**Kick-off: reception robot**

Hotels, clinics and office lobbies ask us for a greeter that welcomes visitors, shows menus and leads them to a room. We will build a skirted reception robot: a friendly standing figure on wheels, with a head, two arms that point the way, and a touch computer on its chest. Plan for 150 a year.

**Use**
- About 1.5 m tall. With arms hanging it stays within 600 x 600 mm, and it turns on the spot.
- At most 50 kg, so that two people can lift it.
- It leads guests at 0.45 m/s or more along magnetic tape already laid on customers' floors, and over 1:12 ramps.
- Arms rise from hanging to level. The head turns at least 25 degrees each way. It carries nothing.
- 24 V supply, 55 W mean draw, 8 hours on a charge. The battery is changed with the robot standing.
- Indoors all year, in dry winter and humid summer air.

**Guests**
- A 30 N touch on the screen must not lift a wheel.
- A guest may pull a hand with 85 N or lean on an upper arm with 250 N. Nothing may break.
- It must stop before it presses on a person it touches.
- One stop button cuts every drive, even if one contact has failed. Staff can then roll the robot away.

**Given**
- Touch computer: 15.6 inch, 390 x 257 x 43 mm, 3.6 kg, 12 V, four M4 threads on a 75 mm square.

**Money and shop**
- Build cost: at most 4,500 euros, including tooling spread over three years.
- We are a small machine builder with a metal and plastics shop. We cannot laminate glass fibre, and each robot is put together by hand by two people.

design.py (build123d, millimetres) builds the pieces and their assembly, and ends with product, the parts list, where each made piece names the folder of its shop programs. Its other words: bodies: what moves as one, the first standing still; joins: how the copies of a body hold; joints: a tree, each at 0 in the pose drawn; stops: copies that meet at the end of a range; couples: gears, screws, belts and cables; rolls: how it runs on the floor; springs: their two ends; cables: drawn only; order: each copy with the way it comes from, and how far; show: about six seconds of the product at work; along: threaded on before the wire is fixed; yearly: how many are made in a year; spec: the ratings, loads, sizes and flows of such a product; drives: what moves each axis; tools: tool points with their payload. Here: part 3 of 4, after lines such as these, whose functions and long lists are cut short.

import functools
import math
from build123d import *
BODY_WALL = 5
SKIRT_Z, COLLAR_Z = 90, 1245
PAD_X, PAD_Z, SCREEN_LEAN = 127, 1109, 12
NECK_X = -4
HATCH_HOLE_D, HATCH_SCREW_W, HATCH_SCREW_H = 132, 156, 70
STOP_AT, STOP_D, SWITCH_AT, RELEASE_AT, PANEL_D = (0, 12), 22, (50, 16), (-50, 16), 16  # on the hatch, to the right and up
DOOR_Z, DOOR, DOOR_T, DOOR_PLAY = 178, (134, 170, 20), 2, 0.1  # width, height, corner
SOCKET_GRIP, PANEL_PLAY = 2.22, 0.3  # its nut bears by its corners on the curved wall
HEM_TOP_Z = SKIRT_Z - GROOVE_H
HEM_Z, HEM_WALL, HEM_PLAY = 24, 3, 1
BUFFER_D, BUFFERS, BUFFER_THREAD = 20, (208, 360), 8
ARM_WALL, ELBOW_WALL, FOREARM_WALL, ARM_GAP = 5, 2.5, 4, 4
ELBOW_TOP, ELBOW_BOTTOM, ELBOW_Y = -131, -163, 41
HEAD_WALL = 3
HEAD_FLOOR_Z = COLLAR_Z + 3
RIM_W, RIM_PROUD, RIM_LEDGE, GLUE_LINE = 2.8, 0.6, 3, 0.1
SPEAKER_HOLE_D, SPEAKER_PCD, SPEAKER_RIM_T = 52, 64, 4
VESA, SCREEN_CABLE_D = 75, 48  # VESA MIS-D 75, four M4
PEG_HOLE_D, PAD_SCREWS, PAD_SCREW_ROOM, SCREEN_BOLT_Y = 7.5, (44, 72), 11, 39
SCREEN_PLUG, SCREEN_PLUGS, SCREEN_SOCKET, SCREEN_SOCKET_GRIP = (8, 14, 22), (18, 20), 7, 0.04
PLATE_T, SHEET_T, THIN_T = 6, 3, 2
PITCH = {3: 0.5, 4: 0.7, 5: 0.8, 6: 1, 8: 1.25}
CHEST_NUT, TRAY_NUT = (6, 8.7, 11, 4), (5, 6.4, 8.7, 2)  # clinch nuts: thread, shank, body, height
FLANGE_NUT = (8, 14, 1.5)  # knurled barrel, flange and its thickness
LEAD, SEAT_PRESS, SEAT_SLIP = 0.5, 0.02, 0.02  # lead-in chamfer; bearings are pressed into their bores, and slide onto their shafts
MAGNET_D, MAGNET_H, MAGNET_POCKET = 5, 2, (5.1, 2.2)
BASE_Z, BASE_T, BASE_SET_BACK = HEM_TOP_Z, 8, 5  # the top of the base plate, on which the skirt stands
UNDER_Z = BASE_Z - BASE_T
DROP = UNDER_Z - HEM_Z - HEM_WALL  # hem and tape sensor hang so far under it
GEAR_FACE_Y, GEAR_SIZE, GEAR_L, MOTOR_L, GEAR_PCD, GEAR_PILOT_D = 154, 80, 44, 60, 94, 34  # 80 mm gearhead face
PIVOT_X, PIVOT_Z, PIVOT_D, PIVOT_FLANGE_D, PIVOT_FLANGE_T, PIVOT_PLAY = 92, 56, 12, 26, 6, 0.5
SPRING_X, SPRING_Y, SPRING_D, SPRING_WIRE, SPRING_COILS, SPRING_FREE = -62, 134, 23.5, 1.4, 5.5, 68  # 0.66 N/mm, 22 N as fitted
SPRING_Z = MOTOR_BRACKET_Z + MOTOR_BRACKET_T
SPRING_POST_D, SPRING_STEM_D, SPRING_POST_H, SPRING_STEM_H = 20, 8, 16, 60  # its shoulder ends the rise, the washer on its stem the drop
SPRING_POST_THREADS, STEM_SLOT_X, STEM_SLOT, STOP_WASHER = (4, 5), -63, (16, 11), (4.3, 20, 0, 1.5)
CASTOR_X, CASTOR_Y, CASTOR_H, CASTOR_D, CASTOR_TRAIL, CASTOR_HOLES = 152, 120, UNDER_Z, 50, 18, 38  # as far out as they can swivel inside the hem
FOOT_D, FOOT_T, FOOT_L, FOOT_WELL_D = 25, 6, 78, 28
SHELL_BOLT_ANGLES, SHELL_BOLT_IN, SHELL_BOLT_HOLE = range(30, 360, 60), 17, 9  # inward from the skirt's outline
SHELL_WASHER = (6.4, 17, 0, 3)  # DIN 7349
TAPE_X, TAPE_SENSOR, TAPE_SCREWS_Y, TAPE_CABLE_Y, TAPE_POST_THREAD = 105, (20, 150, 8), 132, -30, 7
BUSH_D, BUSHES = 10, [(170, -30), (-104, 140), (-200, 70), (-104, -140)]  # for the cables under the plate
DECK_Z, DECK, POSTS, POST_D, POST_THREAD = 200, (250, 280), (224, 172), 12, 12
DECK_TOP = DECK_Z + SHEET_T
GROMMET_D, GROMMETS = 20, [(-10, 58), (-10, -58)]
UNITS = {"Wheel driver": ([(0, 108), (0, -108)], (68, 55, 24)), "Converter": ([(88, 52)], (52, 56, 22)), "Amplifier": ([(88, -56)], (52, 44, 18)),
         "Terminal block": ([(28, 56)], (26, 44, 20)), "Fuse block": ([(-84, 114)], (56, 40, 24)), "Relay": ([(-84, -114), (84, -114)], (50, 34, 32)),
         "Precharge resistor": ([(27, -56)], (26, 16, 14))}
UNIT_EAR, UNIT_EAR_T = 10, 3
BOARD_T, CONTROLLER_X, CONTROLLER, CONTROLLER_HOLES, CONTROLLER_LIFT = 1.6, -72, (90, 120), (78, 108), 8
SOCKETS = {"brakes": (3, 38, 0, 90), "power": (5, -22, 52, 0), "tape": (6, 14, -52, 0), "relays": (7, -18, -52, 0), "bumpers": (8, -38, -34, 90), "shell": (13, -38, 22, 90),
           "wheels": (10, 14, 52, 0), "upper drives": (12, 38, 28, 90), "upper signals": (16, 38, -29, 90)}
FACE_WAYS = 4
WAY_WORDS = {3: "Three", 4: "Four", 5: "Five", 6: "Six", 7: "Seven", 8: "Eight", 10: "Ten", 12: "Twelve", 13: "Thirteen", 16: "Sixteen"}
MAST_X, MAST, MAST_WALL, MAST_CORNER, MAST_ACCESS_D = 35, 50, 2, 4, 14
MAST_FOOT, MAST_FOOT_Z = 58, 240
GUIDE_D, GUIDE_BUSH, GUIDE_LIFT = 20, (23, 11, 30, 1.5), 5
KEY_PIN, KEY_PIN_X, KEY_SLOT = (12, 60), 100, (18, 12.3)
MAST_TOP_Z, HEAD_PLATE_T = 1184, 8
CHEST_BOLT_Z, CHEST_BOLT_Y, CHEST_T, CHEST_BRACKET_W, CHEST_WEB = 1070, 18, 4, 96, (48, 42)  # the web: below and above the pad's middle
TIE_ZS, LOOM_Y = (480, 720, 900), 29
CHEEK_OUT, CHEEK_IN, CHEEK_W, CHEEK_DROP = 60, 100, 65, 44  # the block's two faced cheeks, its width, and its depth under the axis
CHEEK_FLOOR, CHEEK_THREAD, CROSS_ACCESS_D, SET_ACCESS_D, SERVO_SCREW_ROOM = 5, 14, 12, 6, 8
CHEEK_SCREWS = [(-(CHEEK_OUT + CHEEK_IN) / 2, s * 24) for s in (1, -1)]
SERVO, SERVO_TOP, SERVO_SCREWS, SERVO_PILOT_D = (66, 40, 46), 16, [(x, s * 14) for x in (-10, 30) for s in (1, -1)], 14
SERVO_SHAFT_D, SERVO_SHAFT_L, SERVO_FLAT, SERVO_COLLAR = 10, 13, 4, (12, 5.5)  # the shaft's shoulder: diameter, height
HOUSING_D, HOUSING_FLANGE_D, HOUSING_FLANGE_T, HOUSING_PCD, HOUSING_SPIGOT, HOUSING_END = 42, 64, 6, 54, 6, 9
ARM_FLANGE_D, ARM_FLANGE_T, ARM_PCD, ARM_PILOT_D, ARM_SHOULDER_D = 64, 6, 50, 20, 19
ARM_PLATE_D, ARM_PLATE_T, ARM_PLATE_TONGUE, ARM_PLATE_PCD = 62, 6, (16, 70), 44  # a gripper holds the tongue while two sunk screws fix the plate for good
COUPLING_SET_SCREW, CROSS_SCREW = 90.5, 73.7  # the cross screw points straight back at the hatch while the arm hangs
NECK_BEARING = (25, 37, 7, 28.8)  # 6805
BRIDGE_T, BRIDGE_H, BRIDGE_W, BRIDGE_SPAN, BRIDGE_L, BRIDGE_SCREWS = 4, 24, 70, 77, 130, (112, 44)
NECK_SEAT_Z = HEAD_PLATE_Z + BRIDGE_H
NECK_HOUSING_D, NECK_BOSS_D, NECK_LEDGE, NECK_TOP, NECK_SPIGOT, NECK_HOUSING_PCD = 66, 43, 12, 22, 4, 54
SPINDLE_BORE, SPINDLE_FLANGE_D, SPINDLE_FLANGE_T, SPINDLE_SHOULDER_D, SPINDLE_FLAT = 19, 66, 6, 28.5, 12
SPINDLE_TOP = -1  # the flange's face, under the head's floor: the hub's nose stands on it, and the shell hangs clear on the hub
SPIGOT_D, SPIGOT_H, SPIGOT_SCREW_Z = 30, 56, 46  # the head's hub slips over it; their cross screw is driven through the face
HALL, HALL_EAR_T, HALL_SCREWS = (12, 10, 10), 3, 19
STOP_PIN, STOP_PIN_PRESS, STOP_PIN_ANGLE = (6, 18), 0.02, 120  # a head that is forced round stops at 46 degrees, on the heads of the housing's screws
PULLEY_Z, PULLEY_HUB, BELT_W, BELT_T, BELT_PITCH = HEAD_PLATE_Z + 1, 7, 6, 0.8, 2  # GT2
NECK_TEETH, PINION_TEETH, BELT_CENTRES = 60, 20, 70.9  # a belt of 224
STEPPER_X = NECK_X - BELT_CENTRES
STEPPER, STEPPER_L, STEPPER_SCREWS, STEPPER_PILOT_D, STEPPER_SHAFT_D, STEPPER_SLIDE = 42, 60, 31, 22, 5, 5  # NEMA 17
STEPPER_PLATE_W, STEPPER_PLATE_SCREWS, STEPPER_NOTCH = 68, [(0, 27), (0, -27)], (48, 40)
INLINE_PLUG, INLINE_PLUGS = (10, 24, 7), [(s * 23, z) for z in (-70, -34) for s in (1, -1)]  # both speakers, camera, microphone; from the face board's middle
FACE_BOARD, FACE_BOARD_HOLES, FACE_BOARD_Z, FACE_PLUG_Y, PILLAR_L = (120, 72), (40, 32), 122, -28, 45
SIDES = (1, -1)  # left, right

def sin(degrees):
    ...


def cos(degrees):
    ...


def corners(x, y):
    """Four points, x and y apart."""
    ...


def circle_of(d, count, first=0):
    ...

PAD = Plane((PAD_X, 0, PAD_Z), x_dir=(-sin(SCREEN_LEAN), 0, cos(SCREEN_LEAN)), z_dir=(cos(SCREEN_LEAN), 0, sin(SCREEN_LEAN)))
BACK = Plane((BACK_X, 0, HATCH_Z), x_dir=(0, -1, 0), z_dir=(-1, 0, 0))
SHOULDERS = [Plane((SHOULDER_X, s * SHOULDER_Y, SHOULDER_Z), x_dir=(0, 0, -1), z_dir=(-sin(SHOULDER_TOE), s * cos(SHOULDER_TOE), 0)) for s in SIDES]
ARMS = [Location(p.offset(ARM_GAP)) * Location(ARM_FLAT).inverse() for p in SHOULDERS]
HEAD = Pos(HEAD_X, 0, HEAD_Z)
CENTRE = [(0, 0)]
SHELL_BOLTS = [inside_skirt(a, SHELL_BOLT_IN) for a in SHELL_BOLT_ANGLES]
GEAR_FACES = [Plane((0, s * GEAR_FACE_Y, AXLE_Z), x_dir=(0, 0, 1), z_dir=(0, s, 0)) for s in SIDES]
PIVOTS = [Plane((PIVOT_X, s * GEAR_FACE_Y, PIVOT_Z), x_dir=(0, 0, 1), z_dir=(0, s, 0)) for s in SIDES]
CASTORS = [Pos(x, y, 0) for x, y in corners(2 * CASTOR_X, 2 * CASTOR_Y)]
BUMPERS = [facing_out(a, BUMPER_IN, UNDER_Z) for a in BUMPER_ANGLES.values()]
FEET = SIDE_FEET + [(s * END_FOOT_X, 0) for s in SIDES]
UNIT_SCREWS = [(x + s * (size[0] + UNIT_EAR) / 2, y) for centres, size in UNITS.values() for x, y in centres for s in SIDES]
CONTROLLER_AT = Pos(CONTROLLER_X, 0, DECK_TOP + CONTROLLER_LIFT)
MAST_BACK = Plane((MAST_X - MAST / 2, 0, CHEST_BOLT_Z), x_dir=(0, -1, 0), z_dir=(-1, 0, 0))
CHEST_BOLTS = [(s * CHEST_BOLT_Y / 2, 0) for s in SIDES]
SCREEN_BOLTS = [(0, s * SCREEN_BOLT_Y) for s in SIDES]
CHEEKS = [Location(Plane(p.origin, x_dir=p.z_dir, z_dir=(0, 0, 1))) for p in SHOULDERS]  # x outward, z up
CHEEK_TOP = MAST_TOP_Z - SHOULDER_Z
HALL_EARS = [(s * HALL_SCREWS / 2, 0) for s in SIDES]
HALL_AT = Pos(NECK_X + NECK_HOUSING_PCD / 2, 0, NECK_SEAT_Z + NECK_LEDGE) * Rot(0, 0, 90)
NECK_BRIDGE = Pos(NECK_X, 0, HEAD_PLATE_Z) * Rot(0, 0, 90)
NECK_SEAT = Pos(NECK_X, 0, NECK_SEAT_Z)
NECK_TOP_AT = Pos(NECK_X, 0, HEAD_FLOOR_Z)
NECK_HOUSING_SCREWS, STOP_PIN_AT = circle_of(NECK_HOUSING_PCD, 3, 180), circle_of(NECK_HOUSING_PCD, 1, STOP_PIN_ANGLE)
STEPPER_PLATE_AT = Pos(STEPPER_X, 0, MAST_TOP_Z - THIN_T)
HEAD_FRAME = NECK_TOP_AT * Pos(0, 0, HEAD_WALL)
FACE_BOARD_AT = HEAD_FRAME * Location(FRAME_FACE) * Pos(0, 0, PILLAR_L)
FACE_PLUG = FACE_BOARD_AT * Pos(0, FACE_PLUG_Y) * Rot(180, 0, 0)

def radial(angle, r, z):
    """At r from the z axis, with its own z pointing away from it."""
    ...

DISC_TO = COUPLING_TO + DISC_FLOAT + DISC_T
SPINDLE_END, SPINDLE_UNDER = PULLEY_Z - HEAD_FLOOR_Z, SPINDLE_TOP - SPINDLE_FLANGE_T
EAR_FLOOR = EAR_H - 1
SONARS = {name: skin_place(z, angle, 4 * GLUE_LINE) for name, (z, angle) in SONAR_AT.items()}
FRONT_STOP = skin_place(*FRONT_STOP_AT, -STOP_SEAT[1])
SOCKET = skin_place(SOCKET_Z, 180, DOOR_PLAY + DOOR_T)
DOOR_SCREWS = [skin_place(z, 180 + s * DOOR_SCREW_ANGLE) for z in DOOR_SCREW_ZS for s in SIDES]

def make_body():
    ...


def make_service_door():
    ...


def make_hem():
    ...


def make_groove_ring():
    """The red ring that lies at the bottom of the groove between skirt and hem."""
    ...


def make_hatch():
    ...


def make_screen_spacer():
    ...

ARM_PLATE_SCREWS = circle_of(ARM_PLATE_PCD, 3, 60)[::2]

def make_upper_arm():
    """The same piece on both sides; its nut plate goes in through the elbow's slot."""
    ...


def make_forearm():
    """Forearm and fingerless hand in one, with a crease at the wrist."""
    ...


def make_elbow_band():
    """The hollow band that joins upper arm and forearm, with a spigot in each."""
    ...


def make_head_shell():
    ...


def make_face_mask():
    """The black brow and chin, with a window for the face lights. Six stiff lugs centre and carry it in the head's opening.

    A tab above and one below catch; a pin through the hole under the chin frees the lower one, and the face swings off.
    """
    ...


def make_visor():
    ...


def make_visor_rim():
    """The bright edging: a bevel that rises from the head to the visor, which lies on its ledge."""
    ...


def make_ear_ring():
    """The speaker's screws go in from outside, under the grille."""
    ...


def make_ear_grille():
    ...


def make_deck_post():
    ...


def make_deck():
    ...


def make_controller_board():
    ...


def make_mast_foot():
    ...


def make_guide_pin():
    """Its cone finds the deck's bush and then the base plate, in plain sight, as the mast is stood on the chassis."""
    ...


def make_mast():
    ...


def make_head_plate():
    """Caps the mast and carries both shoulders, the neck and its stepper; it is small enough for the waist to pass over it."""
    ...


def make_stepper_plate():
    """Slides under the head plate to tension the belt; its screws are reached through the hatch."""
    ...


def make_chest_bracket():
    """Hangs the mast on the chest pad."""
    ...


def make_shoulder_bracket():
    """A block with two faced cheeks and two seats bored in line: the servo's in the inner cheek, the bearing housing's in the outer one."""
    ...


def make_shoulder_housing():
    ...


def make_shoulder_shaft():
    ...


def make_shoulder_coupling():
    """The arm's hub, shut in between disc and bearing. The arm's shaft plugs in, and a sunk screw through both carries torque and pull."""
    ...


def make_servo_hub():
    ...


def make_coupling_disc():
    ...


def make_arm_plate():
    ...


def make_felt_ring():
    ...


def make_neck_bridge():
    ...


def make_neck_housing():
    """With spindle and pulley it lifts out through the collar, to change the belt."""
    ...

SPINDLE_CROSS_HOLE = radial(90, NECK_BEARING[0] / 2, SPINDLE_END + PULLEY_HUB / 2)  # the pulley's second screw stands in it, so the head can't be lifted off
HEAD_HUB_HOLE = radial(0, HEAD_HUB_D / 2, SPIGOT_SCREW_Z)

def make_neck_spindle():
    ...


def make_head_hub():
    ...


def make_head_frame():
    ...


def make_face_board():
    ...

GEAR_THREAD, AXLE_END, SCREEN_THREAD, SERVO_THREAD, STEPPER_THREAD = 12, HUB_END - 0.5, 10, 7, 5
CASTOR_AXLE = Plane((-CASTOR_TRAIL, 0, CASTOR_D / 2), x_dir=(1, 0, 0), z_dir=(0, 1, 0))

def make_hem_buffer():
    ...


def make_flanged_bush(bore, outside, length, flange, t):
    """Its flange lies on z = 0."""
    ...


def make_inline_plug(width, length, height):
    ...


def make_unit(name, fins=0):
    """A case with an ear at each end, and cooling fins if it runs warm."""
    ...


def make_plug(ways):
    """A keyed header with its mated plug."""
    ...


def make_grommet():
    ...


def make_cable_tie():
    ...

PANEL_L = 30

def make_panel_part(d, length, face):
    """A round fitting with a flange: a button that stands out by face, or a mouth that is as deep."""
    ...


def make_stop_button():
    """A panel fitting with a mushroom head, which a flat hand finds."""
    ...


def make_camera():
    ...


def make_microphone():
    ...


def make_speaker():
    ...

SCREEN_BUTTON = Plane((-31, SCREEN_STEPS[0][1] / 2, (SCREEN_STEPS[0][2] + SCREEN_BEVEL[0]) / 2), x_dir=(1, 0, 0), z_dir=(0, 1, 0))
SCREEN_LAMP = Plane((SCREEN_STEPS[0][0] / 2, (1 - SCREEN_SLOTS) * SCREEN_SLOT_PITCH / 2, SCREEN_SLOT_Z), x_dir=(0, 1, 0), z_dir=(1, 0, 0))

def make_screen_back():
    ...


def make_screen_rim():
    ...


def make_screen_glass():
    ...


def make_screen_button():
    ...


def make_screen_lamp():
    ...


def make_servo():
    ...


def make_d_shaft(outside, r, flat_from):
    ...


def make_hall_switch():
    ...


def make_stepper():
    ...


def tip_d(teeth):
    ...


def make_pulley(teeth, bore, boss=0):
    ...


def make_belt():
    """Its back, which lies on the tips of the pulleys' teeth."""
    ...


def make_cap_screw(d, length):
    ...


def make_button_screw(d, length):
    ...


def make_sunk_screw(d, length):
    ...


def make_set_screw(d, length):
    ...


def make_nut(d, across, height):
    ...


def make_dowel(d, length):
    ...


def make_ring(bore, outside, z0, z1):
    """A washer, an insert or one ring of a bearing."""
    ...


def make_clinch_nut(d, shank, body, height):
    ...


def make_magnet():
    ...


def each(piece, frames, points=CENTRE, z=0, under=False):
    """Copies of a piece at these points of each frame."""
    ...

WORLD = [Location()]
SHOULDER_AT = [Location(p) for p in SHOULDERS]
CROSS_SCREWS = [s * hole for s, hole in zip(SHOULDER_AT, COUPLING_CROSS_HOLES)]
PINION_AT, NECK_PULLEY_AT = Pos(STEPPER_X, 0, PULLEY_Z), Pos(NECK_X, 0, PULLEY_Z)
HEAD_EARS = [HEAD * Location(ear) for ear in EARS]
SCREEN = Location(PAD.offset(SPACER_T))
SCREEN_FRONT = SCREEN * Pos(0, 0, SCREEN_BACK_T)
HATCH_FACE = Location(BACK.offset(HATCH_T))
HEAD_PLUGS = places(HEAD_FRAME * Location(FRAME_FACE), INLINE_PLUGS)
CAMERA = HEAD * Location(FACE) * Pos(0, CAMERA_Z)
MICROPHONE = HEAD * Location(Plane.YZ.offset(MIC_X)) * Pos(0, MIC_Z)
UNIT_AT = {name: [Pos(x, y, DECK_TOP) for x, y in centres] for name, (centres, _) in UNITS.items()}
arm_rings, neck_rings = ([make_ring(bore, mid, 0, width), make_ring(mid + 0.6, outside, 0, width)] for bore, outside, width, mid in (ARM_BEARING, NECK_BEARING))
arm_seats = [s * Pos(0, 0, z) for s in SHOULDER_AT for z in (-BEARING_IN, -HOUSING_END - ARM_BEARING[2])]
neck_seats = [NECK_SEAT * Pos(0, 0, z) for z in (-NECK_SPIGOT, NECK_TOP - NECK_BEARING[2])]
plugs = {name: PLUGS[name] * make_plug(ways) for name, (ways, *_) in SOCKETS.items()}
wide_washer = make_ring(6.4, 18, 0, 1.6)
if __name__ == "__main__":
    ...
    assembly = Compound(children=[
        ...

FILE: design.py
        *each(make_flanged_bush(BUSH_D - 2, BUSH_D, BASE_T + 2, BUSH_D + 3, 1), WORLD, BUSHES, BASE_Z),  # Cable bush
        *each(make_deck_post(), WORLD, corners(*POSTS), BASE_Z),  # Deck post
        *each(make_button_screw(5, 16), WORLD, corners(*POSTS), UNDER_Z, True),  # Post screw
        Pos(0, 0, DECK_Z) * make_deck(),  # Deck-1
        *each(make_button_screw(5, 12), WORLD, corners(*POSTS), DECK_TOP),  # Deck screw
        *each(make_grommet(), WORLD, GROMMETS, DECK_Z),  # Grommet
        *each(make_unit("Wheel driver", 4), UNIT_AT["Wheel driver"]),  # Wheel driver
        *each(make_unit("Converter", 4), UNIT_AT["Converter"]),  # Converter
        *each(make_unit("Amplifier"), UNIT_AT["Amplifier"]),  # Amplifier
        *each(make_unit("Terminal block"), UNIT_AT["Terminal block"]),  # Terminal block
        *each(make_unit("Fuse block"), UNIT_AT["Fuse block"]),  # Fuse block
        *each(make_unit("Relay"), UNIT_AT["Relay"]),  # Relay
        *each(make_unit("Precharge resistor"), UNIT_AT["Precharge resistor"]),  # Precharge resistor
        *each(make_cap_screw(3, 6), WORLD, UNIT_SCREWS, DECK_TOP + UNIT_EAR_T),  # Unit screw
        *each(make_ring(3, 5.5, -CONTROLLER_LIFT, 0), [CONTROLLER_AT], corners(*CONTROLLER_HOLES)),  # Board spacer
        *each(make_cap_screw(3, 6), [CONTROLLER_AT], corners(*CONTROLLER_HOLES), -CONTROLLER_LIFT - SHEET_T, True),  # Spacer screw
        CONTROLLER_AT * make_controller_board(),  # Controller board-1
        *each(make_cap_screw(3, 5), [CONTROLLER_AT], corners(*CONTROLLER_HOLES), BOARD_T),  # Controller screw
        plugs["brakes"],  # Three way plug-1
        plugs["power"],  # Five way plug-1
        plugs["tape"],  # Six way plug-1
        plugs["relays"],  # Seven way plug-1
        plugs["bumpers"],  # Eight way plug-1
        plugs["shell"],  # Thirteen way plug-1
        plugs["wheels"],  # Ten way plug-1
        plugs["upper drives"],  # Twelve way plug-1
        plugs["upper signals"],  # Sixteen way plug-1
        FACE_PLUG * make_plug(FACE_WAYS),  # Four way plug-1
        Pos(MAST_X, 0, DECK_TOP) * make_flanged_bush(GUIDE_D + 0.3, *GUIDE_BUSH),  # Guide bush-1
        Pos(MAST_X, 0, MAST_FOOT_Z + PLATE_T) * make_guide_pin(),  # Guide pin-1
        Pos(KEY_PIN_X, 0, MAST_FOOT_Z + PLATE_T - KEY_PIN[1]) * make_dowel(*KEY_PIN),  # Key pin-1
        Pos(MAST_X, 0, MAST_FOOT_Z) * make_mast_foot(),  # Mast foot-1
        Pos(MAST_X, 0, 0) * make_mast(),  # Mast-1
        Pos(0, 0, MAST_TOP_Z) * make_head_plate(),  # Head plate-1
        *each(make_cable_tie(), [Pos(MAST_X, 0, z) for z in TIE_ZS]),  # Cable tie
        Location() * make_body(),  # Body-1
        Pos(0, 0, HEM_TOP_Z) * make_groove_ring(),  # Groove ring-1
        Location() * make_hem(),  # Hem-1
        *each(make_hem_buffer(), WORLD, corners(*BUFFERS), UNDER_Z),  # Hem buffer
        *each(wide_washer, WORLD, corners(*BUFFERS), HEM_Z, True),  # Hem washer
        *each(make_button_screw(6, 12), WORLD, corners(*BUFFERS), HEM_Z - 1.6, True),  # Hem screw
        *each(make_cap_screw(6, 30), WORLD, SHELL_BOLTS, UNDER_Z - SHELL_WASHER[3], True),  # Shell bolt
        *each(make_ring(*SHELL_WASHER), WORLD, SHELL_BOLTS, UNDER_Z, True),  # Shell washer
        *each(make_flanged_bush(6, FLANGE_NUT[0], BODY_WALL + 1, *FLANGE_NUT[1:]), WORLD, SHELL_BOLTS, SKIRT_Z + BODY_WALL),  # Shell nut
        *each(make_panel_part(PANEL_D, 20, -0.3), SONARS.values()),  # Ultrasonic sensor
        *each(make_panel_part(PANEL_D, 20, -9), [SOCKET]),  # Charging socket
        *each(make_nut(PANEL_D, 19, 3), [SOCKET], z=-SOCKET_GRIP, under=True),  # Charging socket nut
        *each(make_ring(4, 5, -BODY_WALL, 0), DOOR_SCREWS),  # Door insert
        Location() * make_service_door(),  # Service door-1
        *each(make_button_screw(4, 8), DOOR_SCREWS, z=DOOR_PLAY + DOOR_T),  # Door screw
        *each(make_ring(4, 5, -BODY_WALL, 0), [BACK], corners(HATCH_SCREW_W, HATCH_SCREW_H)),  # Hatch insert
        Location(BACK) * make_hatch(),  # Hatch-1
        *each(make_button_screw(4, 8), [HATCH_FACE], corners(HATCH_SCREW_W, HATCH_SCREW_H)),  # Hatch screw
        *each(make_stop_button(), [HATCH_FACE * Pos(*STOP_AT), FRONT_STOP]),  # Stop button
        *each(make_nut(STOP_D, 25, 3), [Location(BACK) * Pos(*STOP_AT), FRONT_STOP.offset(-BODY_WALL)], under=True),  # Stop button nut
        *each(make_panel_part(PANEL_D, PANEL_L, 0.5), [HATCH_FACE], [SWITCH_AT]),  # Main switch
        *each(make_nut(PANEL_D, 19, 3), [BACK], [SWITCH_AT], under=True),  # Main switch nut
        *each(make_panel_part(PANEL_D, PANEL_L, 0.5), [HATCH_FACE], [RELEASE_AT]),  # Release button
        *each(make_nut(PANEL_D, 19, 3), [BACK], [RELEASE_AT], under=True),  # Release button nut
        Pos(0, 0, PAD_Z) * make_chest_bracket(),  # Chest bracket-1
        *each(make_clinch_nut(*CHEST_NUT), [MAST_BACK], CHEST_BOLTS, -MAST - CHEST_T, True),  # Chest nut
        *each(make_ring(6.4, 12, 0, 1.6), [MAST_BACK], CHEST_BOLTS, MAST_WALL - MAST),  # Chest washer
        *each(make_cap_screw(6, 12), [MAST_BACK], CHEST_BOLTS, MAST_WALL - MAST + 1.6),  # Chest bolt
        Location(PAD) * make_screen_spacer(),  # Screen spacer-1
        *each(make_ring(5.3, 10, 0, 1), [PAD], corners(*PAD_SCREWS)),  # Pad washer
        *each(make_cap_screw(5, 10), [PAD], corners(*PAD_SCREWS), 1),  # Pad screw
        *each(make_cap_screw(4, 20), [PAD], corners(VESA, VESA), 0, True),  # Screen screw
        *each(make_cap_screw(6, 20), [PAD], SCREEN_BOLTS, -BODY_WALL - CHEST_T, True),  # Screen bolt
        *each(make_inline_plug(*SCREEN_PLUG), [SCREEN], corners(*SCREEN_PLUGS), SCREEN_SOCKET, True),  # Screen plug
        SCREEN * make_screen_back(),  # Screen back-1
        SCREEN_FRONT * make_screen_rim(),  # Screen rim-1
        SCREEN_FRONT * make_screen_glass(),  # Screen glass-1
        SCREEN * Location(SCREEN_BUTTON) * make_screen_button(),  # Screen button-1
        SCREEN * Location(SCREEN_LAMP) * make_screen_lamp(),  # Screen lamp-1
        *each(make_shoulder_bracket(), CHEEKS),  # Shoulder bracket
        *each(make_cap_screw(5, 20), CHEEKS, CHEEK_SCREWS, CHEEK_TOP + HEAD_PLATE_T),  # Shoulder bracket screw
        *each(make_servo(), SHOULDERS, z=-CHEEK_IN),  # Shoulder servo
        *each(make_d_shaft((-23.9, [SERVO_COLLAR, (SERVO_SHAFT_D, SERVO_SHAFT_L)]), SERVO_FLAT, SERVO_COLLAR[1] + 1), SHOULDERS, z=-CHEEK_IN),  # Shoulder servo shaft
        *each(make_cap_screw(4, 10), SHOULDERS, SERVO_SCREWS, CHEEK_FLOOR - CHEEK_IN),  # Servo screw
        *each(make_servo_hub(), SHOULDERS),  # Servo hub
        *each(make_coupling_disc(), SHOULDERS, z=-DISC_TO),  # Coupling disc
        *each(make_shoulder_coupling(), SHOULDERS),  # Shoulder coupling
        *each(make_set_screw(5, 8), [s * radial(0, SERVO_FLAT + 8, -COUPLING_SET_SCREW) for s in SHOULDER_AT]),  # Coupling set screw
        *each(make_sunk_screw(5, 20), CROSS_SCREWS),  # Shoulder cross screw
        *each(make_magnet(), [NECK_TOP_AT], [(NECK_HOUSING_PCD / 2, 0)], MAGNET_POCKET[1] + SPINDLE_UNDER, True),  # Magnet
        HALL_AT * make_hall_switch(),  # Hall switch-1
        *each(make_cap_screw(3, 10), [HALL_AT], HALL_EARS, HALL_EAR_T),  # Home switch screw
        *each(make_shoulder_housing(), SHOULDERS, z=-CHEEK_OUT),  # Shoulder housing
        *each(make_cap_screw(4, 16), SHOULDERS, circle_of(HOUSING_PCD, 3), HOUSING_FLANGE_T - CHEEK_OUT),  # Shoulder housing screw
        *each(arm_rings[0], arm_seats),  # Shoulder bearing inner
        *each(arm_rings[1], arm_seats),  # Shoulder bearing outer
        *each(make_shoulder_shaft(), SHOULDERS),  # Shoulder shaft
        *each(make_felt_ring(), SHOULDERS),  # Felt ring
        *each(make_arm_plate(), SHOULDERS, z=ARM_GAP + ARM_WALL),  # Arm plate
        *each(make_sunk_screw(4, 10), SHOULDERS, ARM_PLATE_SCREWS, ARM_GAP, True),  # Arm plate screw
        *each(make_cap_screw(6, 20), SHOULDERS, circle_of(ARM_PCD, 3), ARM_GAP - ARM_FLANGE_T, True),  # Arm screw
        *each(make_upper_arm(), ARMS),  # Upper arm
        *each(make_elbow_band(), ARMS),  # Elbow band
        *each(make_forearm(), ARMS),  # Forearm
        STEPPER_PLATE_AT * make_stepper_plate(),  # Stepper plate-1
        *each(make_ring(4.3, 9, 0, 0.8), [STEPPER_PLATE_AT], STEPPER_PLATE_SCREWS, -0.8),  # Tension washer
        *each(make_cap_screw(4, 8), [STEPPER_PLATE_AT], STEPPER_PLATE_SCREWS, -0.8, True),  # Tension screw
        STEPPER_PLATE_AT * make_stepper(),  # Stepper-1
        STEPPER_PLATE_AT * make_d_shaft((-33.9, [(STEPPER_SHAFT_D, 24)]), 2, 4),  # Stepper shaft-1
        *each(make_cap_screw(3, 6), [STEPPER_PLATE_AT], corners(STEPPER_SCREWS, STEPPER_SCREWS), THIN_T),  # Stepper screw
        PINION_AT * make_pulley(PINION_TEETH, STEPPER_SHAFT_D),  # Motor pulley-1
        NECK_PULLEY_AT * make_pulley(NECK_TEETH, NECK_BEARING[0], NECK_SEAT_Z - NECK_SPIGOT - PULLEY_Z),  # Neck pulley-1
        *each(make_set_screw(4, 6), [at * radial(0, r + 6, PULLEY_HUB / 2) for at, r in ((PINION_AT, 2), (NECK_PULLEY_AT, SPINDLE_FLAT))]),  # Pulley set screw
        NECK_TOP_AT * SPINDLE_CROSS_HOLE * Pos(0, 0, 5.5) * make_set_screw(4, 8),  # Pulley cross screw-1
        NECK_PULLEY_AT * Pos(0, 0, PULLEY_HUB + 1.5) * make_belt(),  # Belt-1
        NECK_BRIDGE * make_neck_bridge(),  # Neck bridge-1
        *each(make_cap_screw(4, 8), [NECK_BRIDGE], corners(*BRIDGE_SCREWS), BRIDGE_T),  # Neck bridge screw
        NECK_SEAT * make_neck_housing(),  # Neck housing-1
        *each(make_cap_screw(4, 16), [NECK_SEAT], NECK_HOUSING_SCREWS, NECK_LEDGE),  # Neck housing screw
        *each(neck_rings[0], neck_seats),  # Neck bearing inner
        *each(neck_rings[1], neck_seats),  # Neck bearing outer
        NECK_TOP_AT * make_neck_spindle(),  # Neck spindle-1
        NECK_TOP_AT * make_ring(SPINDLE_BORE - 2, SPINDLE_BORE - GLUE_LINE, MAST_TOP_Z - HEAD_FLOOR_Z - 3, SPIGOT_H + 4),  # Cable sleeve-1
        *each(make_dowel(*STOP_PIN), [NECK_TOP_AT], STOP_PIN_AT, SPINDLE_TOP - STOP_PIN[1]),  # Stop pin
        HEAD * make_head_shell(),  # Head shell-1
        HEAD_FRAME * make_head_frame(),  # Head frame-1
        NECK_TOP_AT * make_head_hub(),  # Head hub-1
        *each(make_cap_screw(4, 12), [NECK_TOP_AT], NECK_HOUSING_SCREWS, 0, True),  # Head screw
        NECK_TOP_AT * HEAD_HUB_HOLE * make_sunk_screw(5, 12),  # Head cross screw-1
        *each(make_inline_plug(*INLINE_PLUG), HEAD_PLUGS),  # Head plug
        *each(make_ring(3, 5.5, -PILLAR_L, 0), [FACE_BOARD_AT], corners(*FACE_BOARD_HOLES)),  # Board pillar
        *each(make_cap_screw(3, 8), [FACE_BOARD_AT], corners(*FACE_BOARD_HOLES), -PILLAR_L - THIN_T, True),  # Pillar screw
        FACE_BOARD_AT * make_face_board(),  # Face board-1
        *each(make_cap_screw(3, 8), [FACE_BOARD_AT], corners(*FACE_BOARD_HOLES), BOARD_T),  # Face board screw
        *each(make_ear_ring(), HEAD_EARS),  # Ear ring
        *each(make_ear_grille(), HEAD_EARS, z=EAR_FLOOR),  # Ear grille
        *each(make_speaker(), HEAD_EARS, z=-HEAD_WALL),  # Speaker
        *each(make_sunk_screw(3, 12), HEAD_EARS, circle_of(SPEAKER_PCD, 4, 45), EAR_FLOOR),  # Speaker screw
        CAMERA * make_camera(),  # Camera-1
        MICROPHONE * make_microphone(),  # Microphone-1
        HEAD * make_face_mask(),  # Face mask-1
        HEAD * make_visor_rim(),  # Visor rim-1
        HEAD * make_visor(),  # Visor-1
    ])


# ================================================================ product
def made(folder, material, finish):
    return {"folder": folder, "material": material, "finish": finish}

def bought(name, finish, material, grams, threads=None):
    return {"bought": name, "finish": finish, "material": material, "grams": grams, **({"threads": threads} if threads else {})}


def tapped(d, points, start, end, pitch=None, male=False):
    return [{"male": male, "d": d, "pitch": pitch or PITCH[d], "from": [x, y, start], "to": [x, y, end]} for x, y in points]


def cross_tapped(d, bore, outside, z, angles=(0,)):
    return [{"male": False, "d": d, "pitch": PITCH[d], "from": [*circle_of(outside, 1, a)[0], z], "to": [*circle_of(bore, 1, a)[0], z]} for a in angles]


def all_of(name, count):
    return [f"{name}-{k + 1}" for k in range(count)]


def of(name, side, count=1):
    """The copies that belong to the side, 0 or 1, when each side has so many."""
    return all_of(name, 2 * count)[side * count:][:count]


def xyz(v):
    return [round(c, 4) for c in Vector(v)]


def put(copies, way=(0, 0, 1), travel=40):
    return {"put": [copies] if isinstance(copies, str) else copies, "from": xyz(way), "travel": travel}


def lead(copies, *moves):
    return {"put": [copies] if isinstance(copies, str) else copies, "path": [xyz(m) for m in moves]}


def group(name, first, *rest):
    return {"group": name, "steps": [{"put": [first] if isinstance(first, str) else first}, *rest]}


STEEL, BAR_STEEL, ALUMINIUM, SHEET_ALUMINIUM = "mild steel S235", "free-cutting steel 11SMnPb30", "aluminium 6061-T6", "aluminium 5052-H32"
WHITE, BLACK = "#f4f2f0 paint", "#1c1c1e paint"
GEARMOTOR = "brushless DC gear motor 24 V 60 W, 50:1, 60 rpm, 7.6 N m, with Hall encoder and spring-applied brake 0.06 N m 24 V 4 W with a latching release lever"
SERVO_MOTOR = "servo actuator 24 V 15 W 5 N m, back-drivable spur gears, with driver, current limit and absolute output encoder"
STEPPER_MOTOR = "stepper motor NEMA 17 x 60, 0.65 N m 1.2 A"
WHEEL = "rubber wheel 165 x 30"
CASTOR = "swivel castor 50 mm, 40 kg"
COMPUTER = "15.6 inch touch computer 12 V 25 W with Wi-Fi, USB and a 3.3 V serial port, VESA 75"
STANDARD = {
    "ISO4762 M3x5": ["Controller screw"], "ISO4762 M3x6": ["Spacer screw", "Unit screw", "Stepper screw"], "ISO4762 M3x8": ["Pillar screw", "Face board screw"],
    "ISO4762 M3x10": ["Home switch screw"], "ISO4762 M3x16": ["Bumper switch screw"],
    "ISO4762 M4x8": ["Neck bridge screw", "Tension screw"], "ISO4762 M4x10": ["Servo screw"], "ISO4762 M4x12": ["Head screw"],
    "ISO4762 M4x16": ["Neck housing screw", "Shoulder housing screw"], "ISO4762 M4x20": ["Screen screw"],
    "ISO4762 M5x8": ["Strap screw", "Tray screw"], "ISO4762 M5x10": ["Battery screw", "Pad screw"], "ISO4762 M5x14": ["Wheel screw"], "ISO4762 M5x20": ["Pivot block screw", "Shoulder bracket screw"],
    "ISO4762 M6x12": ["Hub screw", "Chest bolt", "Pivot screw"], "ISO4762 M6x14": ["Gearmotor screw"], "ISO4762 M6x20": ["Arm screw", "Screen bolt"], "ISO4762 M6x30": ["Shell bolt"],
    "ISO7380 M4x8": ["Hatch screw", "Door screw"], "ISO7380 M4x12": ["Tape sensor screw", "Stop screw"],
    "ISO7380 M5x10": ["Castor screw"], "ISO7380 M5x12": ["Deck screw", "Spring post screw"], "ISO7380 M5x16": ["Post screw"], "ISO7380 M6x12": ["Hem screw"],
    "ISO10642 M3x12": ["Speaker screw"], "ISO10642 M4x10": ["Arm plate screw"], "ISO10642 M5x12": ["Head cross screw"], "ISO10642 M5x20": ["Shoulder cross screw"],
    "ISO4026 M4x6": ["Pulley set screw"], "ISO4026 M4x8": ["Pulley cross screw"], "ISO4026 M5x8": ["Coupling set screw"], "ISO2338 6x18": ["Stop pin"], "ISO2338 12x60": ["Key pin"],
    "ISO7089 M4": ["Tension washer"], "ISO7089 M5": ["Pad washer"], "ISO7089 M6": ["Chest washer"],
    "ISO4032 M8": ["Foot nut"], "CLINCH M5": ["Tray nut"], "CLINCH M6": ["Chest nut"], "INSERT M4x5": ["Hatch insert", "Door insert"], "MAGNET 5x2": ["Magnet"],
    "BEARING 6002": ["Shoulder bearing inner", "Shoulder bearing outer"], "BEARING 6805": ["Neck bearing inner", "Neck bearing outer"],
}
PIECES = {
    "Body": made("body", "PA6", WHITE),
    "Hem": made("hem", "ABS", WHITE),
    "Groove ring": made("groove_ring", "acrylic", "#b8182a plastic"),
    "Hatch": made("hatch", "ABS", WHITE),
    "Screen spacer": made("screen_spacer", ALUMINIUM, BLACK),
    "Upper arm": made("upper_arm", "PA6", WHITE),
    "Elbow band": made("elbow_band", "PA6", "#8f8b89 paint"),
    "Forearm": made("forearm", "PA6", WHITE),
    "Head shell": made("head_shell", "PA6", WHITE),
    "Face mask": made("face_mask", "PA12", BLACK),
    "Visor": made("visor", "acrylic", "#15121a plastic"),
    "Visor rim": made("visor_rim", "PA12", "#c9d2de paint"),
    "Ear ring": made("ear_ring", ALUMINIUM, "polished aluminium"),
    "Ear grille": made("ear_grille", "steel DC01", "#b4b2b2 paint"),
    "Base plate": made("base_plate", STEEL, "dark grey paint"),
    "Left motor bracket": made("left_motor_bracket", STEEL, "zinc steel"),
    "Right motor bracket": made("right_motor_bracket", STEEL, "zinc steel"),
    "Pivot block": made("pivot_block", ALUMINIUM, "aluminium"),
    "Pivot pin": made("pivot_pin", BAR_STEEL, "blackened steel"),
    "Spring post": made("spring_post", BAR_STEEL, "zinc steel"),
    "Wheel spring": made("wheel_spring", "spring steel", "steel"),
    "Wheel hub": made("wheel_hub", BAR_STEEL, "zinc steel"),
    "Battery tray": made("battery_tray", SHEET_ALUMINIUM, "aluminium"),
    "Battery strap": made("battery_strap", SHEET_ALUMINIUM, "aluminium"),
    "Deck post": made("deck_post", ALUMINIUM, "aluminium"),
    "Deck": made("deck", SHEET_ALUMINIUM, "aluminium"),
    "Controller board": made("controller_board", "FR4", "green plastic"),
    "Mast foot": made("mast_foot", STEEL, "dark grey paint"),
    "Guide pin": made("guide_pin", STEEL, "dark grey paint"),
    "Mast": made("mast", STEEL, "dark grey paint"),
    "Head plate": made("head_plate", STEEL, "dark grey paint"),
    "Chest bracket": made("chest_bracket", STEEL, "zinc steel"),
    "Shoulder bracket": made("shoulder_bracket", ALUMINIUM, "aluminium"),
    "Shoulder housing": made("shoulder_housing", ALUMINIUM, "aluminium"),
    "Shoulder shaft": made("shoulder_shaft", BAR_STEEL, "blackened steel"),
    "Shoulder coupling": made("shoulder_coupling", BAR_STEEL, "blackened steel"),
    "Arm plate": made("arm_plate", STEEL, "zinc steel"),
    "Felt ring": made("felt_ring", "felt", "white felt"),
    "Neck bridge": made("neck_bridge", STEEL, "zinc steel"),
    "Neck housing": made("neck_housing", ALUMINIUM, "aluminium"),
    "Neck spindle": made("neck_spindle", ALUMINIUM, "aluminium"),
    "Head hub": made("head_hub", ALUMINIUM, "aluminium"),
    "Head frame": made("head_frame", SHEET_ALUMINIUM, "aluminium"),
    "Face board": made("face_board", "FR4", "black plastic"),
    "Stepper plate": made("stepper_plate", STEEL, "zinc steel"),
    "Battery pad": made("battery_pad", "foam", "black foam"),
    "Service door": made("service_door", "ABS", WHITE),
    "Servo hub": made("servo_hub", BAR_STEEL, "blackened steel"),
    "Coupling disc": made("coupling_disc", "acetal (POM)", "white plastic"),
    "Gearmotor": bought(GEARMOTOR, "#23408e paint", "aluminium", 2250, tapped(6, circle_of(GEAR_PCD, 4, 45), 0, -GEAR_THREAD)),
    "Gearmotor shaft": bought(GEARMOTOR, "steel", "steel", 100, tapped(6, CENTRE, AXLE_END, AXLE_END - GEAR_THREAD)),
    **{f"{name} washer": bought("wide washer ISO 7093 M6", "zinc steel", "steel", 3) for name in ("Pivot", "Hem")},
    "Hub washer": bought("shaft end washer 6.4 x 20 x 3", "zinc steel", "steel", 6.5),
    "Shell washer": bought("thick washer DIN 7349 M6", "zinc steel", "steel", 4.5),
    "Stop washer": bought("mudguard washer 4.3 x 20 x 1.5", "zinc steel", "steel", 3),
    "Pivot bush": bought("flanged plain bush 12 x 14 x 12, lined with PTFE", "bronze", "bronze", 5),
    "Guide bush": bought("flanged plastic bush 20 x 23 x 11", "grey plastic", "PA6", 2),
    "Cable bush": bought("plastic cable bush for a 10 mm hole", "black plastic", "PA6", 0.5),
    "Shell nut": bought("knurled press-in flange nut M6", "zinc steel", "steel", 3, tapped(6, CENTRE, FLANGE_NUT[2], FLANGE_NUT[2] - BODY_WALL - 1)),
    "Wheel rim": bought(WHEEL, "aluminium", "aluminium", 290),
    "Tyre": bought(WHEEL, "black rubber", "rubber", 210),
    "Castor plate": bought(CASTOR, "zinc steel", "steel", 90),
    "Castor fork": bought(CASTOR, "zinc steel", "steel", 95),
    "Castor wheel": bought(CASTOR, "grey plastic", "PA6", 45),
    "Anti-tip foot": bought("levelling foot M8 x 68, glide pad 25", "zinc steel", "steel", 38, tapped(8, CENTRE, FOOT_T + 4, FOOT_L, male=True)),
    "Hem buffer": bought("rubber buffer 20 x 45, 40 Shore A, M6 stud and thread", "black rubber", "rubber", 28, tapped(6, CENTRE, 0, BUFFER_THREAD, male=True) + tapped(6, CENTRE, -DROP, BUFFER_THREAD + 1 - DROP)),
    "Bumper switch": bought("lever microswitch 5 V, changeover, with a spring lever that gives 10 mm", "black plastic", "PA6", 6),
    "Battery": bought("lithium-ion battery pack 24 V 20 Ah 480 Wh in a case, with protection board, thermistor, 20 A blade fuse and XT60 plug", "#2a62c4 plastic", "ABS", 3020),
    "Tape sensor post": bought("brass spacer M4 x 45, stud and thread", "brass", "brass", 15, tapped(4, CENTRE, 0, TAPE_POST_THREAD, male=True) + tapped(4, CENTRE, -DROP, TAPE_POST_THREAD - DROP)),
    "Tape sensor": bought("magnetic guide tape sensor 5 V, 150 wide, four open collector outputs", "black plastic", "ABS", 70),
    "Grommet": bought("rubber grommet for a 20 mm hole in 3 mm sheet", "black rubber", "rubber", 1),
    "Wheel driver": bought("brushless motor driver 24 V 8 A, 15 A peak, with overvoltage braking", "black paint", "aluminium", 150),
    "Converter": bought("DC converter 24 V to 12 V 5 A", "aluminium", "aluminium", 130),
    "Amplifier": bought("class D audio amplifier 24 V 2 x 10 W", "black plastic", "ABS", 50),
    "Terminal block": bought("plug-in distribution terminal block 5 poles 30 A", "grey plastic", "PA6", 45),
    "Fuse block": bought("self-resetting PTC fuse block, 6 separate ways, one of 1 A, four of 3 A and one of 5 A", "black plastic", "PA6", 50),
    "Relay": bought("force-guided power relay, coil 24 V, two contacts 25 A and a mirror contact", "black plastic", "PA6", 60),
    "Precharge resistor": bought("aluminium-clad resistor 47 ohm 25 W", "brass", "aluminium", 15),
    "Board spacer": bought("brass spacer M3 x 8, tapped through", "brass", "brass", 1, tapped(3, CENTRE, 0, -CONTROLLER_LIFT)),
    "Board pillar": bought("brass spacer M3 x 45, tapped at both ends", "brass", "brass", 7, tapped(3, CENTRE, 0, -10) + tapped(3, CENTRE, -PILLAR_L, 10 - PILLAR_L)),
    **{f"{word} way plug": bought(f"JST XH header with keyed plug, {ways} ways, 3 A", "white plastic", "PA6", 1) for ways, word in WAY_WORDS.items()},
    "Cable tie": bought("cable tie 4.8 x 300", "black plastic", "PA6", 2),
    "Ultrasonic sensor": bought("ultrasonic sensor 5 V, 16 mm, range 2 m, beam 120 degrees", "white plastic", "ABS", 10),
    "Charging socket": bought("panel charging socket 16 mm, keyed, 30 V 5 A, with a break contact", "black plastic", "PA6", 10, tapped(PANEL_D, CENTRE, 0, -14, 1, True)),
    "Charging socket nut": bought("panel nut M16 x 1", "brass", "brass", 3, tapped(PANEL_D, CENTRE, 0, 3, 1)),
    "Stop button": bought("latching mushroom stop button 22 mm, head 40 mm, 30 deep, two normally closed contacts that are forced open, 24 V 3 A", "#c4141c plastic", "PA6", 40, tapped(STOP_D, CENTRE, 0, -14, 1, True)),
    "Stop button nut": bought("panel nut M22 x 1", "brass", "brass", 4, tapped(STOP_D, CENTRE, 0, 3, 1)),
    "Main switch": bought("latching push switch 16 mm, 24 V 20 A", "black plastic", "PA6", 20, tapped(PANEL_D, CENTRE, 0, -14, 1, True)),
    "Release button": bought("flat push button 16 mm, momentary, normally open, 24 V 3 A", "black plastic", "PA6", 15, tapped(PANEL_D, CENTRE, 0, -14, 1, True)),
    **{f"{name} nut": bought("panel nut M16 x 1", "brass", "brass", 3, tapped(PANEL_D, CENTRE, 0, 3, 1)) for name in ("Main switch", "Release button")},
    "Screen back": bought(COMPUTER, "#161616 paint", "aluminium", 2500, tapped(4, corners(VESA, VESA), 0, SCREEN_THREAD)),
    "Screen rim": bought(COMPUTER, "aluminium", "aluminium", 450),
    "Screen glass": bought(COMPUTER, "#0b0d12 plastic", "glass", 650),
    "Screen button": bought(COMPUTER, "#1f7a3c plastic", "PC", 1),
    "Screen lamp": bought(COMPUTER, "#6cf03c plastic", "PC", 0.1),
    "Screen plug": bought("moulded plug, DC or USB", "black plastic", "PVC", 3),
    "Head plug": bought("self-adhesive socket with keyed plug, 5 ways", "white plastic", "PA6", 2),
    "Shoulder servo": bought(SERVO_MOTOR, "black paint", "aluminium", 260, tapped(4, SERVO_SCREWS, 0, -SERVO_THREAD)),
    "Shoulder servo shaft": bought(SERVO_MOTOR, "steel", "steel", 22),
    "Hall switch": bought("Hall limit switch 5 V", "black plastic", "ABS", 3),
    "Stepper": bought(STEPPER_MOTOR, "black paint", "steel", 490, tapped(3, corners(STEPPER_SCREWS, STEPPER_SCREWS), 0, -STEPPER_THREAD)),
    "Stepper shaft": bought(STEPPER_MOTOR, "steel", "steel", 9),
    "Motor pulley": bought("GT2 pulley 20 teeth, bore 5", "aluminium", "aluminium", 6, cross_tapped(4, STEPPER_SHAFT_D, 16, PULLEY_HUB / 2)),
    "Neck pulley": bought("GT2 pulley 60 teeth, bore 25", "aluminium", "aluminium", 28, cross_tapped(4, NECK_BEARING[0], tip_d(NECK_TEETH), PULLEY_HUB / 2, (0, 90))),
    "Cable sleeve": bought("PVC sleeve 19 x 17, 127 long, as a cable bush", "black plastic", "PVC", 9),
    "Belt": bought("GT2 toothed belt 224 x 6", "black rubber", "rubber", 2),
    "Speaker": bought("loudspeaker 2.5 inch 8 ohm 10 W", "black paint", "steel", 110, tapped(3, circle_of(SPEAKER_PCD, 4, 45), 0, -SPEAKER_RIM_T)),
    "Camera": bought("USB camera 12 mm, 5 V, with microphone input", "black plastic", "ABS", 8),
    "Microphone": bought("electret microphone capsule 10 mm", "aluminium", "aluminium", 1),
    **{name: {"bought": size} for size, names in STANDARD.items() for name in names},
}
PIECES["Door screw"]["finish"] = WHITE  # its head is painted with the door

# ---------------------------------------------------------------- what moves
NAMES = ("left", "right")
CASTOR_NAMES = [f"{end} {side}" for end in ("front", "rear") for side in NAMES]


def swing_to(r, height, face):
    """The angle by which a swing arm drops until a rim of its spring post meets a face of the base plate."""
    reach, rise = PIVOT_X - SPRING_X + r, SPRING_Z + height - PIVOT_Z
    return round(math.degrees(math.atan2(rise, reach) - math.asin((face - PIVOT_Z) / math.hypot(reach, rise))), 2)


def on_side(k, counts):
    return [copy for name, count in counts.items() for copy in of(name, k, count)]


SWING = [swing_to(SPRING_POST_D / 2 - LEAD, SPRING_POST_H, UNDER_Z), swing_to(STOP_WASHER[1] / 2, SPRING_STEM_H, BASE_Z)]
SWING_ARMS = [f"{side.capitalize()} motor bracket-1" for side in NAMES]
BODIES = {"frame": ["Base plate-1"]}
JOINTS, STOPS, DRIVES, JOINS = [], [], [], []
for k, side in enumerate(NAMES):
    BODIES[f"{side} swing arm"] = [SWING_ARMS[k]] + on_side(k, {"Gearmotor": 1, "Gearmotor screw": 4, "Pivot pin": 1, "Pivot washer": 2, "Pivot screw": 2, "Spring post": 1, "Spring post screw": 1, "Stop washer": 1, "Stop screw": 1})
    BODIES[f"{side} wheel"] = on_side(k, {"Gearmotor shaft": 1, "Wheel hub": 1, "Hub washer": 1, "Hub screw": 1, "Wheel rim": 1, "Tyre": 1, "Wheel screw": 4})
    BODIES[f"{side} arm"] = on_side(k, {"Upper arm": 1, "Elbow band": 1, "Forearm": 1, "Arm plate": 1, "Arm plate screw": 2, "Arm screw": 3, "Shoulder shaft": 1, "Shoulder bearing inner": 2,
                                        "Shoulder coupling": 1, "Coupling disc": 1, "Servo hub": 1, "Coupling set screw": 1, "Shoulder cross screw": 1, "Shoulder servo shaft": 1})
    JOINTS += [
        # The wheel drops only where the floor falls away under it.
        {"name": f"{side} suspension", "type": "hinge", "on": "frame", "moves": f"{side} swing arm", "at": xyz(PIVOTS[k].origin), "axis": [0, -1, 0], "range": SWING},
        {"name": f"{side} wheel", "type": "hinge", "on": f"{side} swing arm", "moves": f"{side} wheel", "at": xyz(GEAR_FACES[k].origin), "axis": [0, 1, 0]},
        {"name": f"{side} shoulder", "type": "hinge", "on": "frame", "moves": f"{side} arm", "at": xyz(SHOULDERS[k].origin), "axis": xyz(SHOULDERS[k].z_dir * -SIDES[k]), "range": [0, 90]},
    ]
    STOPS += [{"joint": f"{side} suspension", "at": angle, "between": of(name, k) + ["Base plate-1"]} for angle, name in zip(SWING, ("Spring post", "Stop washer"))]
    DRIVES += [
        # 0.191 N m x 50 x 0.8, and half as much again; 0.52 m/s. The brake gives 3 N m at the wheel: it stops the robot in 85 without lifting a castor, and a 1:12 ramp asks 1.5.
        {"joint": f"{side} wheel", "by": of("Gearmotor", k) + of("Gearmotor shaft", k), "rated": 7.6, "peak": 11.4, "speed": 360, "brake": True},
        {"joint": f"{side} shoulder", "by": of("Shoulder servo", k) + of("Shoulder servo shaft", k), "rated": 5, "peak": 6, "speed": 30, "brake": False},  # without power the arm sinks and hangs
    ]
    JOINS += [[copy, f"{host}-{k + 1}", how] for name, n, host, how in (
        ("Pivot bush", 2, "Pivot block", "press"), ("Shoulder bearing outer", 2, "Shoulder housing", "press"),
        ("Upper arm", 1, "Elbow band", "glue"), ("Forearm", 1, "Elbow band", "glue"), ("Ear grille", 1, "Ear ring", "glue")) for copy in of(name, k, n)]
for k, (name, castor) in enumerate(zip(CASTOR_NAMES, CASTORS)):
    BODIES[f"{name} castor"], BODIES[f"{name} castor wheel"] = [f"Castor fork-{k + 1}"], [f"Castor wheel-{k + 1}"]
    JOINTS += [
        {"name": f"{name} swivel", "type": "hinge", "on": "frame", "moves": f"{name} castor", "at": xyz((castor * Pos(0, 0, CASTOR_H)).position), "axis": [0, 0, 1]},
        {"name": f"{name} castor wheel", "type": "hinge", "on": f"{name} castor", "moves": f"{name} castor wheel", "at": xyz(castor.position + CASTOR_AXLE.origin), "axis": [0, 1, 0]},
    ]
HEAD_COPIES = {"Head shell": 1, "Head frame": 1, "Head hub": 1, "Head screw": 3, "Head cross screw": 1, "Head plug": 4, "Board pillar": 4, "Pillar screw": 4, "Face board": 1, "Face board screw": 4,
               "Ear ring": 2, "Ear grille": 2, "Speaker": 2, "Speaker screw": 8, "Camera": 1, "Microphone": 1, "Face mask": 1, "Visor rim": 1, "Visor": 1,
               "Neck spindle": 1, "Magnet": 1, "Cable sleeve": 1, "Stop pin": 1, "Neck bearing inner": 2, "Neck pulley": 1, "Pulley cross screw": 1}
FACE_PLUG_COPY = f"{WAY_WORDS[FACE_WAYS]} way plug-1"
CONTROLLER_PLUGS = [f"{WAY_WORDS[ways]} way plug-1" for ways, *_ in SOCKETS.values()]
BODIES["head"] = [c for name, n in HEAD_COPIES.items() for c in all_of(name, n)] + ["Pulley set screw-2", FACE_PLUG_COPY]
BODIES["neck pinion"] = ["Stepper shaft-1", "Motor pulley-1", "Pulley set screw-1"]
JOINTS += [
    {"name": "neck", "type": "hinge", "on": "frame", "moves": "head", "at": [NECK_X, 0, HEAD_FLOOR_Z], "axis": [0, 0, 1], "range": [-30, 30]},
    {"name": "neck pinion", "type": "hinge", "on": "frame", "moves": "neck pinion", "at": [STEPPER_X, 0, PULLEY_Z], "axis": [0, 0, 1]},
]
DRIVES += [{"joint": "neck", "by": ["Stepper-1", "Stepper shaft-1"], "rated": 1, "peak": 1.3, "speed": 45, "brake": False}]  # 0.65 N m x 0.7 in microsteps x 3 x 0.95; less when it runs
JOINS += [
    ["Mast-1", "Mast foot-1", "weld"], ["Guide pin-1", "Mast foot-1", "weld"], ["Key pin-1", "Mast foot-1", "weld"], ["Mast-1", "Head plate-1", "weld"],  # MAG fillets
    *[[copy, host, how] for copies, host, how in (
        (all_of("Chest nut", 2), "Chest bracket-1", "press"), (all_of("Tray nut", 2), "Battery tray-1", "press"),
        (all_of("Hatch insert", 4) + all_of("Door insert", 4) + all_of("Shell nut", 6), "Body-1", "press"), (all_of("Felt ring", 2) + all_of("Ultrasonic sensor", 4), "Body-1", "glue"),
        (all_of("Cable bush", len(BUSHES)), "Base plate-1", "press"), (["Guide bush-1"], "Deck-1", "press"), (all_of("Screen plug", 4), "Screen back-1", "press"), (all_of("Head plug", 4), "Head frame-1", "glue"),
        (["Battery pad-1"], "Battery strap-1", "glue"), (all_of("Cable tie", 3), "Mast-1", "tie"), (CONTROLLER_PLUGS, "Controller board-1", "solder"), ([FACE_PLUG_COPY], "Face board-1", "solder"),
        (all_of("Neck bearing outer", 2), "Neck housing-1", "press"), (["Stop pin-1"], "Neck spindle-1", "press"), (["Magnet-1", "Cable sleeve-1"], "Neck spindle-1", "glue"),
        (["Camera-1"], "Head shell-1", "glue"), (["Face mask-1"], "Head shell-1", "snap"), (["Microphone-1", "Visor rim-1"], "Face mask-1", "glue"), (["Visor-1"], "Visor rim-1", "glue")) for copy in copies],
]

# ---------------------------------------------------------------- order of assembly
BELOW, AHEAD, BEHIND = (0, 0, -1), (1, 0, 0), (-1, 0, 0)
ORDER, MAST_STEPS = [{"put": ["Base plate-1"]}], []
for k, side in enumerate(NAMES):
    out = GEAR_FACES[k].z_dir
    bushes, washers, screws = (of(f"Pivot {name}", k, 2) for name in ("bush", "washer", "screw"))
    ORDER += [
        group(f"{side} pivot", of("Pivot block", k), put(bushes[0], out), put(bushes[1], -out)),
        group(f"{side} drive", SWING_ARMS[k], put(of("Gearmotor", k) + of("Gearmotor shaft", k), -out, 90), put(of("Gearmotor screw", k, 4), out),
              put(of("Pivot pin", k), -out), put(washers[0], out), put(screws[0], out), put(f"@{side} pivot", -out, 70), put(washers[1], -out), put(screws[1], -out),
              put(of("Spring post", k), travel=100), put(of("Spring post screw", k), BELOW), put(of("Wheel spring", k), travel=100),
              put(of("Wheel hub", k), out), put(of("Hub washer", k), out), put(of("Hub screw", k), out), put(of("Wheel rim", k) + of("Tyre", k), out, 50), put(of("Wheel screw", k, 4), out)),
        put(f"@{side} drive", BELOW, 120), put(of("Pivot block screw", k, 4)), put(of("Stop washer", k)), put(of("Stop screw", k)),
    ]
ORDER += [
    *[put([f"Castor {part}-{k + 1}" for part in ("plate", "fork", "wheel")], BELOW, 80) for k in range(4)], put(all_of("Castor screw", 16), BELOW, 80),
    *[step for k in range(1, len(FEET) + 1) for step in (group(f"foot {k}", f"Anti-tip foot-{k}", put(f"Foot nut-{k}")), put(f"@foot {k}", BELOW))],
    group("tray", "Battery tray-1", put(all_of("Tray nut", 2), BELOW)), put("@tray"), put(all_of("Tray screw", 4)),
    group("strap", "Battery strap-1", put("Battery pad-1", BELOW, 130)), put("@strap"), put(all_of("Strap screw", 4), travel=130),
    put(all_of("Tape sensor post", 2), BELOW), put("Tape sensor-1", BELOW), put(all_of("Tape sensor screw", 2), BELOW),
    put(all_of("Bumper switch", len(BUMPERS)), BELOW), put(all_of("Bumper switch screw", 2 * len(BUMPERS)), BELOW), put(all_of("Hem buffer", 4), BELOW),
    put(all_of("Cable bush", len(BUSHES))), put(all_of("Deck post", 4), travel=160), put(all_of("Post screw", 4), BELOW, 80),
    group("controller", "Controller board-1", put(CONTROLLER_PLUGS)),
    group("deck", "Deck-1", put(all_of("Grommet", 2)), put("Guide bush-1"), put([c for name, (centres, _) in UNITS.items() for c in all_of(name, len(centres))]), put(all_of("Unit screw", len(UNIT_SCREWS))),
          put(all_of("Board spacer", 4)), put(all_of("Spacer screw", 4), BELOW), put("@controller"), put(all_of("Controller screw", 4))),
    put("@deck"), put(all_of("Deck screw", 4)),
    put("Groove ring-1", travel=170),
    group("mast", "Mast foot-1", put(["Guide pin-1", "Key pin-1"], BELOW), put("Mast-1"), put("Head plate-1")),
]
for k, side in enumerate(NAMES):
    out = SHOULDERS[k].z_dir
    ORDER += [group(f"{side} shoulder drive", of("Shoulder bracket", k), put(of("Shoulder servo", k) + of("Shoulder servo shaft", k), -out), put(of("Servo screw", k, 4), out, 70),
                    put(of("Servo hub", k), out, 60), put(of("Coupling set screw", k), BELOW, 60))]
    MAST_STEPS += [lead(f"@{side} shoulder drive", (0, 0, -20), out * 150), put(of("Shoulder bracket screw", k, 2))]
ORDER += [
    group("spindle", "Neck spindle-1", put("Magnet-1", BELOW, 60), put("Stop pin-1", travel=80), put("Cable sleeve-1", travel=130)),
    group("neck", "Neck housing-1", put(["Neck bearing inner-1", "Neck bearing outer-1"], BELOW), put(["Neck bearing inner-2", "Neck bearing outer-2"]), put("Hall switch-1"), put(all_of("Home switch screw", 2)),
          put("@spindle", travel=80), put("Neck pulley-1", BELOW), put("Pulley cross screw-1", (0, 1, 0)), put("Pulley set screw-2", AHEAD)),
    group("stepper", "Stepper plate-1", put(["Stepper-1", "Stepper shaft-1"], BELOW), put(all_of("Stepper screw", 4)), put("Motor pulley-1"), put("Pulley set screw-1", AHEAD)),
    group("chest bracket", "Chest bracket-1", lead(all_of("Chest nut", 2), (10, 0, 0), (0, 0, 90))),
    group("body", "Body-1", put(all_of("Hatch insert", 4), BEHIND), *[put(f"Door insert-{k + 1}", place.z_dir) for k, place in enumerate(DOOR_SCREWS)],
          *[put(f"Ultrasonic sensor-{k + 1}", sonar.z_dir, 200) for k, sonar in enumerate(SONARS.values())],
          put("Stop button-2", FRONT_STOP.z_dir), put("Stop button nut-2", -FRONT_STOP.z_dir),
          *[lead(f"Shell nut-{k + 1}", (0, 0, 12), (-70 * cos(a), -70 * sin(a), 0), (0, 0, -120)) for k, a in enumerate(SHELL_BOLT_ANGLES)],
          lead("@chest bracket", (-100, 0, 0), (0, 0, -1150)), put(all_of("Pad washer", 4), PAD.z_dir), put(all_of("Pad screw", 4), PAD.z_dir)),
    group("upper frame", "@mast", *MAST_STEPS, put("Neck bridge-1"), put(all_of("Neck bridge screw", 4)), put("@neck", travel=60), put(all_of("Neck housing screw", 3), travel=90), put("@stepper", BEHIND, 80),
          {"put": ["Belt-1"], "in_place": "wound"},  # the closed belt lies slack under the bridge before the neck goes in, and is hooked on here
          put(all_of("Tension washer", 2), BELOW, 80), put(all_of("Tension screw", 2), BELOW, 80), {"put": all_of("Cable tie", 3), "in_place": "tied"}),
    # The mast's leads are plugged in on the open deck; the shell's plug goes in through the door. The chest bolts come last.
    put("@upper frame", travel=200), put("@body", travel=1250), put(all_of("Shell washer", 6), BELOW, 80), put(all_of("Shell bolt", 6), BELOW, 80),
    put(all_of("Chest washer", 2), BEHIND, 240), put(all_of("Chest bolt", 2), BEHIND, 240),
    put("Hem-1", BELOW, 100), put(all_of("Hem washer", 4), BELOW), put(all_of("Hem screw", 4), BELOW),
    # The computer's leads are drawn 100 out of the pad and plugged in before it is hung.
    group("computer", ["Screen back-1", "Screen rim-1", "Screen glass-1", "Screen button-1", "Screen lamp-1"], *[put(copies, -PAD.z_dir) for copies in ("Screen spacer-1", all_of("Screen screw", 4), all_of("Screen plug", 4))]),
    put("@computer", PAD.z_dir, 150), put(all_of("Screen bolt", 2), -PAD.z_dir, 300),
]
for k, side in enumerate(NAMES):
    out = SHOULDERS[k].z_dir
    bearings = [list(pair) for pair in zip(of("Shoulder bearing inner", k, 2), of("Shoulder bearing outer", k, 2))]
    ORDER += [
        put(of("Coupling disc", k), out, 110), put(of("Shoulder coupling", k), out, 110),
        group(f"{side} housing", of("Shoulder housing", k), put(bearings[0], -out), put(bearings[1], out)), put(f"@{side} housing", out, 110), put(of("Shoulder housing screw", k, 3), out, 110), put(of("Felt ring", k), out),
        group(f"{side} arm", of("Upper arm", k), lead(of("Arm plate", k), out * 12, (0, 0, -20), out * (ELBOW_Y - ARM_WALL - ARM_PLATE_T / 2 - 12), (0, 0, -200)), put(of("Arm plate screw", k, 2), -out),
              put(of("Shoulder shaft", k), -out), put(of("Arm screw", k, 3), -out, 120), put(of("Elbow band", k), BELOW), put(of("Forearm", k), BELOW)),
        put(f"@{side} arm", out, 130), put(of("Shoulder cross screw", k), CROSS_SCREWS[k].z_axis.direction, 160),
    ]
